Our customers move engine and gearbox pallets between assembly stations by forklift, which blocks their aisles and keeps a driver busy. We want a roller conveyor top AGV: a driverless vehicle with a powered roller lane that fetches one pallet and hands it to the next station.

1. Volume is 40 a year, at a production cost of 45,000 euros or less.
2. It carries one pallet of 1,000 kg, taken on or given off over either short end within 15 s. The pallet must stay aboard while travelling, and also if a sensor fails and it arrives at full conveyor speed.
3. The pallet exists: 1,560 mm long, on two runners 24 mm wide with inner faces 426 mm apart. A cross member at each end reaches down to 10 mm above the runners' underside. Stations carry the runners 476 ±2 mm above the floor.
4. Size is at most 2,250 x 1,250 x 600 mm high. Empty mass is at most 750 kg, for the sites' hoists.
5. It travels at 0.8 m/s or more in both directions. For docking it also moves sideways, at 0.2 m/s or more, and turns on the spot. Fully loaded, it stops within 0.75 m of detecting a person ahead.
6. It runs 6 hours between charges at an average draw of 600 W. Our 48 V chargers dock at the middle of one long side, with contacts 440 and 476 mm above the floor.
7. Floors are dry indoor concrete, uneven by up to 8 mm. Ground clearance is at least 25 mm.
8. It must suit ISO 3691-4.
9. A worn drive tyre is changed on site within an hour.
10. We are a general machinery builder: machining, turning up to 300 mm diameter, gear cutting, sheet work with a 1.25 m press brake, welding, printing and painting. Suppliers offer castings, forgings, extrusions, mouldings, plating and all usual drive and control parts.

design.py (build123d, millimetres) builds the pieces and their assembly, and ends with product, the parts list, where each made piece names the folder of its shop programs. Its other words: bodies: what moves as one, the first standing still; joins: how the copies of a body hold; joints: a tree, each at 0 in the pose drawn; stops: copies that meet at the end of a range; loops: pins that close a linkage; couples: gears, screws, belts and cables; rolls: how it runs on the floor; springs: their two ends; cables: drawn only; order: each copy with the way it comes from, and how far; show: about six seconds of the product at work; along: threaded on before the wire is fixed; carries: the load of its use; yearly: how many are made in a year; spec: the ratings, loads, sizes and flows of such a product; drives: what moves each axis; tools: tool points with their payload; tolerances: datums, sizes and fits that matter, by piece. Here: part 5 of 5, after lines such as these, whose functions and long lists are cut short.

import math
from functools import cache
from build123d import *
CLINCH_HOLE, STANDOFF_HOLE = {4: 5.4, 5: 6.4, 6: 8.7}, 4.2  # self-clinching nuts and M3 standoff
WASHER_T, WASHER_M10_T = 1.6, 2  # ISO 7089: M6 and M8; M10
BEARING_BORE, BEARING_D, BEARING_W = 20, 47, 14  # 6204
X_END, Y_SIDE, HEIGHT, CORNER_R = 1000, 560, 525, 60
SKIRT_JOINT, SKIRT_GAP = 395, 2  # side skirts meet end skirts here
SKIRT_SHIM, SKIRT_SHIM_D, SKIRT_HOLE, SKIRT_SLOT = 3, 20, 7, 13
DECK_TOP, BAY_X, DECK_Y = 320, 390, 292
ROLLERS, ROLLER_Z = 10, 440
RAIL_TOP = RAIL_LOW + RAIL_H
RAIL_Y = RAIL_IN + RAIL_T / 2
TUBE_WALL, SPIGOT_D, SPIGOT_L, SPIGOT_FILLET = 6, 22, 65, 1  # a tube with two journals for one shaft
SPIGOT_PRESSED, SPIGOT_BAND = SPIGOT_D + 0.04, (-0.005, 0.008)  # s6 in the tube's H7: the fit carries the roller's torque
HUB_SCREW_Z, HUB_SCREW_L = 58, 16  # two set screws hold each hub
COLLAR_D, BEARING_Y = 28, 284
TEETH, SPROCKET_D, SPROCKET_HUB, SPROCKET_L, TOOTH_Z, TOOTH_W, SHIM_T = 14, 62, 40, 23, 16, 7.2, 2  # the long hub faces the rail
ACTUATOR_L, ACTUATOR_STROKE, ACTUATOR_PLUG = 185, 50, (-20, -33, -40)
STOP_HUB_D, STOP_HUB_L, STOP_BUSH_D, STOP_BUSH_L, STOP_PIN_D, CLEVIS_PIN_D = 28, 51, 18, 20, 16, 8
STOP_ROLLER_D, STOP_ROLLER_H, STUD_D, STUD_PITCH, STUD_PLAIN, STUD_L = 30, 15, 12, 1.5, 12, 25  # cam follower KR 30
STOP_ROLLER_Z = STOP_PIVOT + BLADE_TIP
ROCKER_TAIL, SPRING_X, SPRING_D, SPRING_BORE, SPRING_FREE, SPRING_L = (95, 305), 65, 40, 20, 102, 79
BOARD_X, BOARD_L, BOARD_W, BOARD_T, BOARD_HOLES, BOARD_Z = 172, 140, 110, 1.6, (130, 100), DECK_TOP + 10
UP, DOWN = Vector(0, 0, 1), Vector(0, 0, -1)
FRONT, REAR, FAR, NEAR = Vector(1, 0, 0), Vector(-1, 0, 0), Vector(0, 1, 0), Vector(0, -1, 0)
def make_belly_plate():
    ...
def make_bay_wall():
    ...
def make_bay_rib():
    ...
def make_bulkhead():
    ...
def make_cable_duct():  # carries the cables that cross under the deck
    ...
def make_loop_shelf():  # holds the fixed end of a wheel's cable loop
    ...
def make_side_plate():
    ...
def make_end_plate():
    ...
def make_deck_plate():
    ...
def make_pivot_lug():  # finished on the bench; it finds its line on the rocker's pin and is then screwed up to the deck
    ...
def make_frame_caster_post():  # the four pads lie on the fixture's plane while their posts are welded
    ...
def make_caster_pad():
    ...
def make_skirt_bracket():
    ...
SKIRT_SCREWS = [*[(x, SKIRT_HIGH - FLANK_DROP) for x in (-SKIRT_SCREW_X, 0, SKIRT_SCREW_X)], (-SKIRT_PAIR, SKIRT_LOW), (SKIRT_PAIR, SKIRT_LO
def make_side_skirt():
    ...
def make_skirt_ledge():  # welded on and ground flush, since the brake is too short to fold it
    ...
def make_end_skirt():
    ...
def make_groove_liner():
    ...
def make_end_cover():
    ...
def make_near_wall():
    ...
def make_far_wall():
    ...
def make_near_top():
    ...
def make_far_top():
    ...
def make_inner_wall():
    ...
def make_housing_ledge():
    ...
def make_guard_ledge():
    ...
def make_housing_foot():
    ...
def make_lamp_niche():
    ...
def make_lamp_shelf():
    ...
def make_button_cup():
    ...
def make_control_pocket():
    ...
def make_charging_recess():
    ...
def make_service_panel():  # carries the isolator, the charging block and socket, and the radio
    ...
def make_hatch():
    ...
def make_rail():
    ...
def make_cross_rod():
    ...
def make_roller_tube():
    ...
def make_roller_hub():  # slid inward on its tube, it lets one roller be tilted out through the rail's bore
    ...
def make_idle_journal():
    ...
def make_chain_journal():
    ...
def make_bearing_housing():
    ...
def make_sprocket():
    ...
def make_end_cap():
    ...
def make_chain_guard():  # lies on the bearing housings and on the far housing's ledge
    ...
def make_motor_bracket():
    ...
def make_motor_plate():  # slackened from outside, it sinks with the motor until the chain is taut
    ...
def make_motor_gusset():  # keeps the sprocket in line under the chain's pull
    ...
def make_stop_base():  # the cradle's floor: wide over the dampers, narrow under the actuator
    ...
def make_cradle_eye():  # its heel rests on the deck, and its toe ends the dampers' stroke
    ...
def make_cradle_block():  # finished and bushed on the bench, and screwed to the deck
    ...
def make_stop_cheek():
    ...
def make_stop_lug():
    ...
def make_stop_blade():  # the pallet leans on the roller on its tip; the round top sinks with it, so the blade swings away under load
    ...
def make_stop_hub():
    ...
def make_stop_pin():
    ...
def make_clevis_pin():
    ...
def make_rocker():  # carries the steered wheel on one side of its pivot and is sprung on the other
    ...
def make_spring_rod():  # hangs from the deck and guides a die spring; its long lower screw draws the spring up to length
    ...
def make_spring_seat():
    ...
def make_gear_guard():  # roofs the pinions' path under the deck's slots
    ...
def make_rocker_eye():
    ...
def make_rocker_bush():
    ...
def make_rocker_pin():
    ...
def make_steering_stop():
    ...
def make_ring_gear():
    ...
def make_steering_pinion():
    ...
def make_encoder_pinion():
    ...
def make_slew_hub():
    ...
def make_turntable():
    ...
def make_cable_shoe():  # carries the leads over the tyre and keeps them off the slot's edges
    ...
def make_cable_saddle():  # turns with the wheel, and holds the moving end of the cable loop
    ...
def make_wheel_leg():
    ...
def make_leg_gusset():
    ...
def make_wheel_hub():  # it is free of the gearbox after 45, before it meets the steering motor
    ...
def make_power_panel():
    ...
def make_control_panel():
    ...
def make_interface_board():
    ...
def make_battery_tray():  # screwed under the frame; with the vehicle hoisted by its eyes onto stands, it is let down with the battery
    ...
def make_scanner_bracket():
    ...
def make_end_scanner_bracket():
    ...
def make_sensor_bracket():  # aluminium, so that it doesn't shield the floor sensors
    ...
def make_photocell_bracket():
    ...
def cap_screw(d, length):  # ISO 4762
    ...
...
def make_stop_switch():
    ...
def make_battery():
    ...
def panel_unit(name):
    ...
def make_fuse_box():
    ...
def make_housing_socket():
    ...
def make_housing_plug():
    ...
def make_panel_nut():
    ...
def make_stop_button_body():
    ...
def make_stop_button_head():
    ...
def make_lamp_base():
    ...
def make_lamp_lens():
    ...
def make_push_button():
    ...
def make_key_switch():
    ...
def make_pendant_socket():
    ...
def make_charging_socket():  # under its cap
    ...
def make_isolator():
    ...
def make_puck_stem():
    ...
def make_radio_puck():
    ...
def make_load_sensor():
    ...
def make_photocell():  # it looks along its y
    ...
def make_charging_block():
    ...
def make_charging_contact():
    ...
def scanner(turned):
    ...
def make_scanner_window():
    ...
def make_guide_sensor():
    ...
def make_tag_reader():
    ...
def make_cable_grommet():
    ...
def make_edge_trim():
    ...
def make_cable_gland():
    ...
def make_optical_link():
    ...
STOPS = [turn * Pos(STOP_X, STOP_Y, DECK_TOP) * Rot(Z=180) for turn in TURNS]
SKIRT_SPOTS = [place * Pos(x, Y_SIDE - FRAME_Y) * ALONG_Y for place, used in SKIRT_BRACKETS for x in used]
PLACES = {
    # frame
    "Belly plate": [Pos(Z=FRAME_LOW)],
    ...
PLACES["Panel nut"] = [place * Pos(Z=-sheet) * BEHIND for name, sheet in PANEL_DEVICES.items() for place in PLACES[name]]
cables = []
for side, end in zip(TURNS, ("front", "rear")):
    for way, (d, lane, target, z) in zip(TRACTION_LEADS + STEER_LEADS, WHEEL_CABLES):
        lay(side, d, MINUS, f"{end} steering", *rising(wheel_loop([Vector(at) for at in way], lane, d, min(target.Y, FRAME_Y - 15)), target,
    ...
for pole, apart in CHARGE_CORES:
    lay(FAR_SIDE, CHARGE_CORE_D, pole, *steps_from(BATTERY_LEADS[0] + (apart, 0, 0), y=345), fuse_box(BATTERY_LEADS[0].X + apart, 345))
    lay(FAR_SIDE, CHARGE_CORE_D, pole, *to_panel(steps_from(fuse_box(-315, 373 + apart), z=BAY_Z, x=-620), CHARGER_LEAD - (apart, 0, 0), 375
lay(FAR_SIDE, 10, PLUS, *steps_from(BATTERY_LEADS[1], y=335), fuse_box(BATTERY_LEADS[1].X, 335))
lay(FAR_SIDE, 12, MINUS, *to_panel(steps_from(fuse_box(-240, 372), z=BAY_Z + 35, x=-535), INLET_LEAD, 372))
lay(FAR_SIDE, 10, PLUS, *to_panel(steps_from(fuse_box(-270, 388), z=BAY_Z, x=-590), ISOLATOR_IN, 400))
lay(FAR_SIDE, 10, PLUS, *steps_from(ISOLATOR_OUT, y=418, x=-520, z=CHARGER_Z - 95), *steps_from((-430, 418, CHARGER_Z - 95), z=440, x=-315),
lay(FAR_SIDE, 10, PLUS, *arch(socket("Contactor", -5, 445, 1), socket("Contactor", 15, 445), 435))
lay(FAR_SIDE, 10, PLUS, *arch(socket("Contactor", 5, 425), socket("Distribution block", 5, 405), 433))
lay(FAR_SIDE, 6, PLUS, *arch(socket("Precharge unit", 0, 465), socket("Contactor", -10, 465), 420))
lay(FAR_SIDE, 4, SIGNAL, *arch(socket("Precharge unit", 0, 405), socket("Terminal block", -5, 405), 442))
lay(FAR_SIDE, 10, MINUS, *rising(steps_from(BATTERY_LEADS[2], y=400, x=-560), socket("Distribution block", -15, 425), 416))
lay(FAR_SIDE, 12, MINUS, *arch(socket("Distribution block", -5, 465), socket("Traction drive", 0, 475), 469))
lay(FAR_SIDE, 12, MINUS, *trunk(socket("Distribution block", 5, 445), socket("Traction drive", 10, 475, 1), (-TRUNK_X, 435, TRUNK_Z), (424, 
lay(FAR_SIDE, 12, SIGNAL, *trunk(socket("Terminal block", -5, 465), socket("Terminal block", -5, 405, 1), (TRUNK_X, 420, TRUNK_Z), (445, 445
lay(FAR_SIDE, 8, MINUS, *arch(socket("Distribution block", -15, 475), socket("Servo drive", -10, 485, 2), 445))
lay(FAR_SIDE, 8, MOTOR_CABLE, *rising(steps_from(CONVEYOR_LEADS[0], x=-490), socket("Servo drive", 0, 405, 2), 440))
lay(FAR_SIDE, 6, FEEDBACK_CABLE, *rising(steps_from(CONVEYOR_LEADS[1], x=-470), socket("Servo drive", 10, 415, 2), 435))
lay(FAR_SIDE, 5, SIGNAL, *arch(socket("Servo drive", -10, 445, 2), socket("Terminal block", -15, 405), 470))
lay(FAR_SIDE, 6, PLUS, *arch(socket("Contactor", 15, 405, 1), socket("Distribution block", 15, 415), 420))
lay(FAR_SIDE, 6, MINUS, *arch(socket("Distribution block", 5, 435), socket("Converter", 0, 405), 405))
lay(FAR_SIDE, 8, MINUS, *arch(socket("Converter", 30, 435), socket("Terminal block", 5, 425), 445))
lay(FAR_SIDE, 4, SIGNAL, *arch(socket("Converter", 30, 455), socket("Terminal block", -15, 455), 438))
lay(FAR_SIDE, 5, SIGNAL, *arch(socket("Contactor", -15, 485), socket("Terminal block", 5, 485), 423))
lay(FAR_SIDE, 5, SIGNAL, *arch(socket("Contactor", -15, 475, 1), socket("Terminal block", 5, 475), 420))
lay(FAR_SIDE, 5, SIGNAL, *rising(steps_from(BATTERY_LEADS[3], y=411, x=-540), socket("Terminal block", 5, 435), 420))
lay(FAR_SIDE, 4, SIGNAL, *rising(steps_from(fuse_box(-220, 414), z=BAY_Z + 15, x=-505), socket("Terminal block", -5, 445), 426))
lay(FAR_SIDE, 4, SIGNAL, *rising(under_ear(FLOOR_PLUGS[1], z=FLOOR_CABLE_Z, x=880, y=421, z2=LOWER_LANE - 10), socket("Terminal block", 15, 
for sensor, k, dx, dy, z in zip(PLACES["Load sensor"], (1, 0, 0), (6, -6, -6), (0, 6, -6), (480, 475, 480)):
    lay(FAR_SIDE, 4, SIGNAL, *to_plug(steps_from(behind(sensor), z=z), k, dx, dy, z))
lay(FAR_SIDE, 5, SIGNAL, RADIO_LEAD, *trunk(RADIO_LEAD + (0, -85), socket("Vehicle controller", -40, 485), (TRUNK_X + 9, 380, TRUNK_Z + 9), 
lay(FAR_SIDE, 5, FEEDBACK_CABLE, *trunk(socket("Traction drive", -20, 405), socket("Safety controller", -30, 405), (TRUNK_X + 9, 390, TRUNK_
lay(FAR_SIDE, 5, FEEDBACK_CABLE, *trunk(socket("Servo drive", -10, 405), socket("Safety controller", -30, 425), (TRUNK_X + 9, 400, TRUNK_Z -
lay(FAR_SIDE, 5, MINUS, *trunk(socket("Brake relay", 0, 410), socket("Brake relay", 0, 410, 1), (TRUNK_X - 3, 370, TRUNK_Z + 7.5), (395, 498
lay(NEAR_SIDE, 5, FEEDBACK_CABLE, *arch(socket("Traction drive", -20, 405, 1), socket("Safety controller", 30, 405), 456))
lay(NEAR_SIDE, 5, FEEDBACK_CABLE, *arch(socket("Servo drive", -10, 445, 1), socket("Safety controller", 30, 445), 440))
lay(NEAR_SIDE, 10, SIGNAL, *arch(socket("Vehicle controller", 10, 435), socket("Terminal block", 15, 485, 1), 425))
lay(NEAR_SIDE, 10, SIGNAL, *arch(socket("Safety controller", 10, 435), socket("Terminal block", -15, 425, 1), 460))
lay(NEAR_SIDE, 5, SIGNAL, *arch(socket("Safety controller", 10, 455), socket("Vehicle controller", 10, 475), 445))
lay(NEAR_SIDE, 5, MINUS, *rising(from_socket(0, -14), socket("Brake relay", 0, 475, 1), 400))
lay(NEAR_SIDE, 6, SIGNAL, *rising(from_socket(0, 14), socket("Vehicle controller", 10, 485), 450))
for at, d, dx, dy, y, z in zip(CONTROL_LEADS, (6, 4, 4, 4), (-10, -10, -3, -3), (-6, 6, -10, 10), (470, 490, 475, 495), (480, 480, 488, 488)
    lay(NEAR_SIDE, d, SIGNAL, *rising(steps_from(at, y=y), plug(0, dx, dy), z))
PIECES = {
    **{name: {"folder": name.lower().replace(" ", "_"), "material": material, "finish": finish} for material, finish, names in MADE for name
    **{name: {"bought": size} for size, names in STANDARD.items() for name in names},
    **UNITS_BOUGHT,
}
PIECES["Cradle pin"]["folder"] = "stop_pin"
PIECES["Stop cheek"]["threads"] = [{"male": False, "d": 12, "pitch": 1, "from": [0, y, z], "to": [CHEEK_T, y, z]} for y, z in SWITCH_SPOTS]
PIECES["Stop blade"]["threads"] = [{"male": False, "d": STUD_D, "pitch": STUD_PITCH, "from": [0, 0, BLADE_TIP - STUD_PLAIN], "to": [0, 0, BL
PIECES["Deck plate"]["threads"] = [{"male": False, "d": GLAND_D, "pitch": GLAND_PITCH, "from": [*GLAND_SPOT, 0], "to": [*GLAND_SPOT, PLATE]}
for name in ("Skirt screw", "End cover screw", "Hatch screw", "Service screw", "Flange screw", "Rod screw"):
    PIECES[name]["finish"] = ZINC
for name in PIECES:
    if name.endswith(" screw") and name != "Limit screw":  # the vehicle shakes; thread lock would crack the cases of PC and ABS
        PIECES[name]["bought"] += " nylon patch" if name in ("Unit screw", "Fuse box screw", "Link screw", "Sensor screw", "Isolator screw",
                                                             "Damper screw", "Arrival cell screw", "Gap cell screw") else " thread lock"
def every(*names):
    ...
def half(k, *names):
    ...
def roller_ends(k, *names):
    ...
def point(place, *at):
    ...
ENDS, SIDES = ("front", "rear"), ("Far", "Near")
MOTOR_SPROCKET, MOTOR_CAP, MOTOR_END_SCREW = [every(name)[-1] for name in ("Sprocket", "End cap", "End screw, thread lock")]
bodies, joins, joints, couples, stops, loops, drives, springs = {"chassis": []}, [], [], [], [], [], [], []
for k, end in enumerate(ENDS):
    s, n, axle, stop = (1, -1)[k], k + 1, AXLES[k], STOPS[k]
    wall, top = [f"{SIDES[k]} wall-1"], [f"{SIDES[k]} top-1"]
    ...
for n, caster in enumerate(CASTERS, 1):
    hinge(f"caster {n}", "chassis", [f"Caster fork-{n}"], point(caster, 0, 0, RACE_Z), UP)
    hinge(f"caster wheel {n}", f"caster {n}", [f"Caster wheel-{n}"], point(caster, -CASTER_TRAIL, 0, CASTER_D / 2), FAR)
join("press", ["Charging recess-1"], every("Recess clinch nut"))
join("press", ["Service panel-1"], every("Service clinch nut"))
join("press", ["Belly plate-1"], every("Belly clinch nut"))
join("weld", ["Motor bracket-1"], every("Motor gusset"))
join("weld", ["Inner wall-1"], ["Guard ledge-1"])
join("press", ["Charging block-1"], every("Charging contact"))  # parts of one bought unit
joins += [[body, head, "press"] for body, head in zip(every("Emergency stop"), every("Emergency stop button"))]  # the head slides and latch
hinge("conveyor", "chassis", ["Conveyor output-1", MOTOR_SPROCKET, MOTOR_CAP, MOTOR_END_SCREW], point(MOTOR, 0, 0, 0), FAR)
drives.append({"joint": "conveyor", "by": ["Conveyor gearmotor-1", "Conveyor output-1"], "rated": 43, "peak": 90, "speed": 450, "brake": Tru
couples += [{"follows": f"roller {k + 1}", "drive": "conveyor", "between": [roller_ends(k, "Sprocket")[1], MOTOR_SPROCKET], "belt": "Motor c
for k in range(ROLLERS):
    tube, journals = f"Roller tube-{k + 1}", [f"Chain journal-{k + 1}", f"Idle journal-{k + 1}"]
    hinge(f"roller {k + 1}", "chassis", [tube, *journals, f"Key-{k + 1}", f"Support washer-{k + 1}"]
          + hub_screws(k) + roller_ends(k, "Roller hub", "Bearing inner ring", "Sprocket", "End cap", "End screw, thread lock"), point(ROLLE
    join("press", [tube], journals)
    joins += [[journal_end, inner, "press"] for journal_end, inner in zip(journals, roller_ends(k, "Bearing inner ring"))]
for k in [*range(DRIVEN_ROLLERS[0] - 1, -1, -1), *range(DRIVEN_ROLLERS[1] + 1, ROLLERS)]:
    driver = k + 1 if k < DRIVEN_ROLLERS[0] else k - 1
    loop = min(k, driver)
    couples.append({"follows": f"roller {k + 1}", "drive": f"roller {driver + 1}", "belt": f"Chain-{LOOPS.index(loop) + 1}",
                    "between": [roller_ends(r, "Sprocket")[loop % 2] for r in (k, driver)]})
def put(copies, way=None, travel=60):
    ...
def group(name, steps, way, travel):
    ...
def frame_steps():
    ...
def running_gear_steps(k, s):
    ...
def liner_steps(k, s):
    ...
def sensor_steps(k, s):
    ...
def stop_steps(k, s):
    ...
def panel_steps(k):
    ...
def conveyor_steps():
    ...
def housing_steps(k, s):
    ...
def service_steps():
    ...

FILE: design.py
def conveyor_drive_steps():
    motor = [put(["Motor plate-1"]), put(every("Conveyor gearmotor", "Conveyor output"), FAR), put(every("Motor screw"), NEAR),
             put([MOTOR_SPROCKET], NEAR), put([MOTOR_CAP], NEAR), put([MOTOR_END_SCREW], NEAR)]
    return [*group("gusseted motor bracket", [put(["Motor bracket-1"]), put(every("Motor gusset"), UP)], UP, 300), put(every("Motor foot screw"), UP, 300),
            *group("conveyor motor on its plate", motor, UP, 300), put(every("Tension washer"), FAR, 100), put(every("Tension screw"), FAR, 100)]


def side_skirt_steps(k, s):
    skirt = [put(half(k, "Side skirt")), *[put([ledge], way) for ledge, way in zip(half(k, "Skirt ledge"), (UP, DOWN))]]
    return [put(half(k, "Skirt shim")[:len(SKIRT_SCREWS)], FAR * s), *group(f"{SIDES[k].lower()} skirt", skirt, FAR * s, 200), put(half(k, "Skirt screw")[:len(SKIRT_SCREWS)], FAR * s)]


def end_steps(k, s):
    """The side skirts go on with 3 of room at each end; the shims behind their ends are slid in afterwards."""
    shims = list(zip(half(k, "Skirt shim"), SKIRT_SPOTS))[len(SKIRT_SCREWS):]
    ways = [NEAR * s * math.copysign(1, spot.position.Y) if abs(spot.position.Y) > SKIRT_JOINT else FRONT * s for _, spot in shims]
    return [*[put([shim], way, 55) for (shim, _), way in sorted(zip(shims, ways), key=lambda pair: abs(pair[1].X))], put(half(k, "End skirt"), FRONT * s), put(half(k, "Skirt screw")[len(SKIRT_SCREWS):], FRONT * s),
            put(half(k, "End cover"), FRONT * s), put(half(k, "End cover screw"), FRONT * s)]


order = frame_steps() + conveyor_drive_steps() + [put(["Fuse box-1"], UP, 300), put(every("Fuse box screw"), UP, 300)]
order += [{"put": [trim], "in_place": "opened"} for trim in every("Edge trim")]  # an open strip, pushed on along the edge
order += running_gear_steps(0, 1) + running_gear_steps(1, -1)
order += stop_steps(0, 1) + stop_steps(1, -1) + [put(every("Rail shim"), UP)]
order += group("roller deck", conveyor_steps(), UP, 250) + [put(every("Rail washer"), DOWN, 300), put(every("Rail screw"), DOWN, 300)]
order += [{"put": [loop], "in_place": "opened"} for loop in every("Chain", "Motor chain")]
for k, s in enumerate((1, -1)):
    order += liner_steps(k, s) + sensor_steps(k, s) + panel_steps(k)
order += side_skirt_steps(0, 1) + side_skirt_steps(1, -1) + end_steps(0, 1) + end_steps(1, -1) + housing_steps(0, 1) + housing_steps(1, -1) + service_steps()
order += [put(["Chain guard-1"], UP), put(every("Guard screw"), UP)]
order += group("battery on its tray", [put(["Battery tray-1"]), put(["Battery-1"], UP), put(every("Battery screw"), DOWN)], DOWN, 300) + [put(every("Tray screw"), DOWN)]


def placed(name, piece):
    return [place * piece for place in PLACES[name]]


if __name__ == "__main__":
    assembly = Compound(children=[
        *placed("Belly plate", make_belly_plate()),  # Belly plate
        *placed("Bay wall", make_bay_wall()),  # Bay wall
        *placed("Bay rib", make_bay_rib()),  # Bay rib
        *placed("Bulkhead", make_bulkhead()),  # Bulkhead
        *placed("Side plate", make_side_plate()),  # Side plate
        *placed("End plate", make_end_plate()),  # End plate
        *placed("Deck plate", make_deck_plate()),  # Deck plate
        *placed("Pivot lug", make_pivot_lug()),  # Pivot lug
        *placed("Lug screw", cap_screw(10, 110)),  # Lug screw
        *placed("Frame caster post", make_frame_caster_post()),  # Frame caster post
        *placed("Caster pad", make_caster_pad()),  # Caster pad
        *placed("Skirt bracket", make_skirt_bracket()),  # Skirt bracket
        *placed("Skirt clinch nut", clinch_nut(6)),  # Skirt clinch nut
        *placed("Belly clinch nut", clinch_nut(6)),  # Belly clinch nut
        *placed("Cable duct", make_cable_duct()),  # Cable duct
        *placed("Loop shelf", make_loop_shelf()),  # Loop shelf
        *placed("Lifting eye", make_lifting_eye()),  # Lifting eye
        *placed("Edge trim", make_edge_trim()),  # Edge trim
        *placed("Side skirt", make_side_skirt()),  # Side skirt
        *placed("Skirt ledge", make_skirt_ledge()),  # Skirt ledge
        *placed("End skirt", make_end_skirt()),  # End skirt
        *placed("Skirt shim", ring(SKIRT_HOLE, SKIRT_SHIM_D, SKIRT_SHIM)),  # Skirt shim
        *placed("Skirt screw", button_screw(6, 16)),  # Skirt screw
        *placed("Groove liner", make_groove_liner()),  # Groove liner
        *placed("Liner screw", button_screw(5, 8)),  # Liner screw
        *placed("End cover", make_end_cover()),  # End cover
        *placed("End cover screw", button_screw(5, 10)),  # End cover screw
        *placed("Far wall", make_far_wall()),  # Far wall
        *placed("Near wall", make_near_wall()),  # Near wall
        *placed("Far top", make_far_top()),  # Far top
        *placed("Near top", make_near_top()),  # Near top
        *placed("Inner wall", make_inner_wall()),  # Inner wall
        *placed("Housing ledge", make_housing_ledge()),  # Housing ledge
        *placed("Guard ledge", make_guard_ledge()),  # Guard ledge
        *placed("Housing foot", make_housing_foot()),  # Housing foot
        *placed("Housing washer", ring(8.4, 16, WASHER_T)),  # Housing washer
        *placed("Housing screw", cap_screw(8, 16)),  # Housing screw
        *placed("Lamp niche", make_lamp_niche()),  # Lamp niche
        *placed("Lamp shelf", make_lamp_shelf()),  # Lamp shelf
        *placed("Button cup", make_button_cup()),  # Button cup
        *placed("Control pocket", make_control_pocket()),  # Control pocket
        *placed("Charging recess", make_charging_recess()),  # Charging recess
        *placed("Hatch", make_hatch()),  # Hatch
        *placed("Hatch screw", button_screw(5, 10)),  # Hatch screw
        *placed("Clinch nut", clinch_nut(5)),  # Clinch nut
        *placed("Recess clinch nut", clinch_nut(5)),  # Recess clinch nut
        *placed("Service panel", make_service_panel()),  # Service panel
        *placed("Service clinch nut", clinch_nut(5)),  # Service clinch nut
        *placed("Service screw", button_screw(5, 10)),  # Service screw
        *placed("Emergency stop", make_stop_button_body()),  # Emergency stop
        *placed("Emergency stop button", make_stop_button_head()),  # Emergency stop button
        *placed("Lamp base", make_lamp_base()),  # Lamp base
        *placed("Lamp lens", make_lamp_lens()),  # Lamp lens
        *placed("Push button", make_push_button()),  # Push button
        *placed("Key switch", make_key_switch()),  # Key switch
        *placed("Pendant socket", make_pendant_socket()),  # Pendant socket
        *placed("Load sensor", make_load_sensor()),  # Load sensor
        *placed("Isolator", make_isolator()),  # Isolator
        *placed("Isolator screw", cap_screw(5, 12)),  # Isolator screw
        *placed("Puck stem", make_puck_stem()),  # Puck stem
        *placed("Radio puck", make_radio_puck()),  # Radio puck
        *placed("Charging block", make_charging_block()),  # Charging block
        *placed("Charging contact", make_charging_contact()),  # Charging contact
        *placed("Charging screw", cap_screw(5, 16)),  # Charging screw
        *placed("Charging socket", make_charging_socket()),  # Charging socket
        *placed("Housing socket", make_housing_socket()),  # Housing socket
        *placed("Socket screw", cap_screw(5, 12)),  # Socket screw
        *placed("Housing plug", make_housing_plug()),  # Housing plug
        *placed("Rail", make_rail()),  # Rail
        *placed("Rail shim", make_rail_shim()),  # Rail shim
        *placed("Rail washer", ring(10.5, 20, WASHER_M10_T)),  # Rail washer
        *placed("Rail screw", cap_screw(10, 40)),  # Rail screw
        *placed("Cross rod", make_cross_rod()),  # Cross rod
        *placed("Rod screw", cap_screw(10, 40)),  # Rod screw
        *placed("Roller tube", make_roller_tube()),  # Roller tube
        *placed("Roller hub", make_roller_hub()),  # Roller hub
        *placed("Hub set screw", set_screw(8, HUB_SCREW_L)),  # Hub set screw
        *placed("Chain journal", make_chain_journal()),  # Chain journal
        *placed("Idle journal", make_idle_journal()),  # Idle journal
        *placed("Bearing housing", make_bearing_housing()),  # Bearing housing
        *placed("Flange screw", cap_screw(6, 16)),  # Flange screw
        *placed("Bearing inner ring", ring(BEARING_BORE, 28.6, BEARING_W)),  # Bearing inner ring
        *placed("Bearing outer ring", ring(29.2, BEARING_D, BEARING_W)),  # Bearing outer ring
        *placed("Support washer", ring(BEARING_BORE + 0.1, COLLAR_D, SHIM_T)),  # Support washer
        *placed("Key", make_key()),  # Key
        *placed("Sprocket", make_sprocket()),  # Sprocket
        *placed("End cap", make_end_cap()),  # End cap
        *placed("End screw, thread lock", button_screw(8, 16)),  # End screw, thread lock
        *placed("Chain", make_chain()),  # Chain
        *placed("Motor chain", make_motor_chain()),  # Motor chain
        *placed("Chain guard", make_chain_guard()),  # Chain guard
        *placed("Guard screw", button_screw(5, 8)),  # Guard screw
        *placed("Motor bracket", make_motor_bracket()),  # Motor bracket
        *placed("Motor gusset", make_motor_gusset()),  # Motor gusset
        *placed("Motor foot screw", cap_screw(6, 20)),  # Motor foot screw
        *placed("Motor plate", make_motor_plate()),  # Motor plate
        *placed("Conveyor gearmotor", make_conveyor_gearmotor()),  # Conveyor gearmotor
        *placed("Conveyor output", make_conveyor_output()),  # Conveyor output
        *placed("Motor screw", button_screw(8, 20)),  # Motor screw
        *placed("Tension washer", ring(8.4, 16, WASHER_T)),  # Tension washer
        *placed("Tension screw", cap_screw(8, 20)),  # Tension screw
        *placed("Cradle block", make_cradle_block()),  # Cradle block
        *placed("Cradle screw", cap_screw(10, 25)),  # Cradle screw
        *placed("Cradle bush", ring(STOP_PIN_D + 0.02, STOP_BUSH_D, STOP_BUSH_L)),  # Cradle bush
        *placed("Cradle eye", make_cradle_eye()),  # Cradle eye
        *placed("Cradle pin", make_stop_pin()),  # Cradle pin
        *placed("Cradle pin clip", e_clip(STOP_PIN_D)),  # Cradle pin clip
        *placed("Stop damper", make_stop_damper()),  # Stop damper
        *placed("Damper screw", button_screw(8, 16)),  # Damper screw
        *placed("Stop base", make_stop_base()),  # Stop base
        *placed("Stop cheek", make_stop_cheek()),  # Stop cheek
        *placed("Stop lug", make_stop_lug()),  # Stop lug
        *placed("Stop blade", make_stop_blade()),  # Stop blade
        *placed("Stop hub", make_stop_hub()),  # Stop hub
        *placed("Stop bush", ring(STOP_PIN_D + 0.02, STOP_BUSH_D, STOP_BUSH_L)),  # Stop bush
        *placed("Stop roller stud", make_stop_roller_stud()),  # Stop roller stud
        *placed("Stop roller", make_stop_roller()),  # Stop roller
        *placed("Stop pin", make_stop_pin()),  # Stop pin
        *placed("Stop pin clip", e_clip(STOP_PIN_D)),  # Stop pin clip
        *placed("Clevis pin", make_clevis_pin()),  # Clevis pin
        *placed("Clevis pin clip", e_clip(CLEVIS_PIN_D)),  # Clevis pin clip
        *placed("Stop actuator", make_stop_actuator()),  # Stop actuator
        *placed("Actuator rod", make_actuator_rod()),  # Actuator rod
        *placed("Stop switch", make_stop_switch()),  # Stop switch
        *placed("Switch nut", make_thin_nut()),  # Switch nut
        *placed("Arrival photocell", make_photocell()),  # Arrival photocell
        *placed("Arrival cell screw", cap_screw(3, 16)),  # Arrival cell screw
        *placed("Rocker", make_rocker()),  # Rocker
        *placed("Rocker eye", make_rocker_eye()),  # Rocker eye
        *placed("Rocker bush", make_rocker_bush()),  # Rocker bush
        *placed("Rocker pin", make_rocker_pin()),  # Rocker pin
        *placed("Pin set screw, thread lock", set_screw(8, 16)),  # Pin set screw, thread lock
        *placed("Limit screw", make_limit_screw()),  # Limit screw
        *placed("Limit nut", make_thin_nut()),  # Limit nut
        *placed("Spring rod", make_spring_rod()),  # Spring rod
        *placed("Spring rod screw", sunk_screw(35)),  # Spring rod screw
        *placed("Rocker spring", ring(SPRING_BORE, SPRING_D, SPRING_L)),  # Rocker spring
        *placed("Spring seat", make_spring_seat()),  # Spring seat
        *placed("Spring seat screw", cap_screw(10, 40)),  # Spring seat screw
        *placed("Steering stop", make_steering_stop()),  # Steering stop
        *placed("Steering stop screw", cap_screw(10, 30)),  # Steering stop screw
        *placed("Gear guard", make_gear_guard()),  # Gear guard
        *placed("Gear guard screw", button_screw(5, 10)),  # Gear guard screw
        *placed("Ring gear", make_ring_gear()),  # Ring gear
        *placed("Slewing outer ring", make_slewing_outer()),  # Slewing outer ring
        *placed("Slewing inner ring", make_slewing_inner()),  # Slewing inner ring
        *placed("Outer ring screw", cap_screw(5, 30)),  # Outer ring screw
        *placed("Inner ring screw", cap_screw(5, 30)),  # Inner ring screw
        *placed("Slew hub", make_slew_hub()),  # Slew hub
        *placed("Turntable", make_turntable()),  # Turntable
        *placed("Cable shoe", make_cable_shoe()),  # Cable shoe
        *placed("Shoe screw", button_screw(5, 16)),  # Shoe screw
        *placed("Cable saddle", make_cable_saddle()),  # Cable saddle
        *placed("Saddle screw", cap_screw(5, 35)),  # Saddle screw
        *placed("Wheel leg", make_wheel_leg()),  # Wheel leg
        *placed("Leg gusset", make_leg_gusset()),  # Leg gusset
        *placed("Traction gearmotor", make_traction_gearmotor()),  # Traction gearmotor
        *placed("Traction output", make_traction_output()),  # Traction output
        *placed("Traction screw", cap_screw(8, 25)),  # Traction screw
        *placed("Wheel hub", make_wheel_hub()),  # Wheel hub
        *placed("Tyre", make_tyre()),  # Tyre
        *placed("Wheel screw, thread lock", cap_screw(8, 30)),  # Wheel screw, thread lock
        *placed("Steering gearmotor", make_steering_gearmotor()),  # Steering gearmotor
        *placed("Steering output", make_steering_output()),  # Steering output
        *placed("Steering motor screw", cap_screw(5, 20)),  # Steering motor screw
        *placed("Steering pinion", make_steering_pinion()),  # Steering pinion
        *placed("Steering encoder", make_steering_encoder()),  # Steering encoder
        *placed("Encoder shaft", make_encoder_shaft()),  # Encoder shaft
        *placed("Encoder screw", cap_screw(5, 20)),  # Encoder screw
        *placed("Encoder pinion", make_encoder_pinion()),  # Encoder pinion
        *placed("Pinion set screw", set_screw(5, 8)),  # Pinion set screw
        *placed("Caster plate", make_caster_plate()),  # Caster plate
        *placed("Caster fork", make_caster_fork()),  # Caster fork
        *placed("Caster wheel", make_caster_wheel()),  # Caster wheel
        *placed("Caster screw", cap_screw(10, 20)),  # Caster screw
        *placed("Fuse box", make_fuse_box()),  # Fuse box
        *placed("Fuse box screw", cap_screw(4, 8)),  # Fuse box screw
        *placed("Battery", make_battery()),  # Battery
        *placed("Battery tray", make_battery_tray()),  # Battery tray
        *placed("Battery screw", button_screw(8, 16)),  # Battery screw

        *placed("Tray screw", button_screw(6, 16)),  # Tray screw
        *placed("Power panel", make_power_panel()),  # Power panel
        *placed("Control panel", make_control_panel()),  # Control panel
        *placed("Panel washer", ring(6.4, 12, WASHER_T)),  # Panel washer
        *placed("Panel screw", cap_screw(6, 12)),  # Panel screw
        *placed("Panel clinch nut", clinch_nut(4)),  # Panel clinch nut
        *placed("Traction drive", panel_unit("Traction drive")),  # Traction drive
        *placed("Servo drive", panel_unit("Servo drive")),  # Servo drive
        *placed("Terminal block", panel_unit("Terminal block")),  # Terminal block
        *placed("Distribution block", panel_unit("Distribution block")),  # Distribution block
        *placed("Converter", panel_unit("Converter")),  # Converter
        *placed("Contactor", panel_unit("Contactor")),  # Contactor
        *placed("Precharge unit", panel_unit("Precharge unit")),  # Precharge unit
        *placed("Vehicle controller", panel_unit("Vehicle controller")),  # Vehicle controller
        *placed("Safety controller", panel_unit("Safety controller")),  # Safety controller
        *placed("Brake relay", panel_unit("Brake relay")),  # Brake relay
        *placed("Unit screw", cap_screw(4, 8)),  # Unit screw
        *placed("Interface board", make_interface_board()),  # Interface board
        *placed("Board standoff", ring(3, STANDOFF_HOLE, BOARD_Z - DECK_TOP)),  # Board standoff
        *placed("Board screw", cap_screw(3, 6)),  # Board screw
        *placed("Scanner bracket", make_scanner_bracket()),  # Scanner bracket
        *placed("Safety scanner", scanner(turned=45)),  # Safety scanner
        *placed("Scanner window", make_scanner_window()),  # Scanner window
        *placed("Scanner screw", cap_screw(5, 12)),  # Scanner screw
        *placed("Scanner bracket screw", cap_screw(5, 10)),  # Scanner bracket screw
        *placed("End scanner bracket", make_end_scanner_bracket()),  # End scanner bracket
        *placed("End scanner", scanner(turned=0)),  # End scanner
        *placed("End scanner window", make_scanner_window()),  # End scanner window
        *placed("End scanner screw", cap_screw(5, 12)),  # End scanner screw
        *placed("End bracket screw", cap_screw(5, 10)),  # End bracket screw
        *placed("Sensor bracket", make_sensor_bracket()),  # Sensor bracket
        *placed("Sensor bracket screw", cap_screw(5, 8)),  # Sensor bracket screw
        *placed("Guide sensor", make_guide_sensor()),  # Guide sensor
        *placed("Tag reader", make_tag_reader()),  # Tag reader
        *placed("Sensor screw", cap_screw(5, 12)),  # Sensor screw
        *placed("Photocell bracket", make_photocell_bracket()),  # Photocell bracket
        *placed("Photocell bracket screw", cap_screw(5, 8)),  # Photocell bracket screw
        *placed("Gap photocell", make_photocell()),  # Gap photocell
        *placed("Gap cell screw", cap_screw(3, 16)),  # Gap cell screw
        *placed("Cable grommet", make_cable_grommet()),  # Cable grommet
        *placed("Cable gland", make_cable_gland()),  # Cable gland
        *placed("Optical link", make_optical_link()),  # Optical link
        *placed("Link screw", cap_screw(5, 40)),  # Link screw
        *placed("Panel nut", make_panel_nut()),  # Panel nut
    ])

PAYLOAD_KG = 1000
product = {
    "name": "Roller conveyor top AGV",
    "yearly": 40,
    "pieces": PIECES,
    "bodies": bodies,
    "joins": joins,
    "joints": joints,
    "stops": stops,
    "loops": loops,
    "couples": couples,
    "springs": springs,
    "drives": drives,
    "rolls": {"along": list(FRONT), "driven_by": "front wheel",
              "wheels": [[f"{end} wheel", f"Tyre-{k + 1}"] for k, end in enumerate(ENDS)]
              + [[f"caster wheel {n}", wheel] for n, wheel in enumerate(every("Caster wheel"), 1)]},
    "tools": [{"on": f"Rail-{k + 1}", "at": [0, s * RAIL_Y, RAIL_TOP], "payload_kg": PAYLOAD_KG / 2} for k, s in enumerate((1, -1))],
    "carries": [{"on": [hub for k in range(2, ROLLERS - 2) for hub in roller_ends(k, "Roller hub")], "newtons": round(9.81 * PAYLOAD_KG)}],
    "tolerances": {name: {"features": [{"at": [SPIGOT_PRESSED / 2, 0, -SPIGOT_L / 2], "size": list(SPIGOT_BAND)}]} for name in ("Chain journal", "Idle journal")},
    "cables": cables,
    "order": order,
    "show": [
        {"move": {"front steering": 60, "rear steering": -60}, "seconds": 0.7},
        {"move": {"front steering": -45, "rear steering": 45}, "seconds": 0.7},
        {"move": {"front steering": 0, "rear steering": 0}, "seconds": 0.5},
        {"move": {"front wheel": 360}, "seconds": 1.5},
        {"move": {"front stop": ACTUATOR_STROKE, "rear stop": ACTUATOR_STROKE}, "seconds": 1.4},
        {"move": {"conveyor": 720}, "seconds": 1.6, "steady": True},
        {"move": {"front stop": 0, "rear stop": 0}, "seconds": 1.4},
    ],
    "spec": {
        "size": [2 * X_END, 2 * Y_SIDE, None],
        "grams": 650000,
        "volts": 48, "watts": 600, "run_hours": 6,
        "loads": [{"on": "Stop roller-1", "newtons": 7100, "way": list(FRONT),  # the rated pallet, arriving at full speed and driven on at peak torque
                   "at": point(STOPS[0], STOP_ROLLER_D / 2, 0, STOP_ROLLER_Z + STOP_ROLLER_H / 2)}],
    },
}
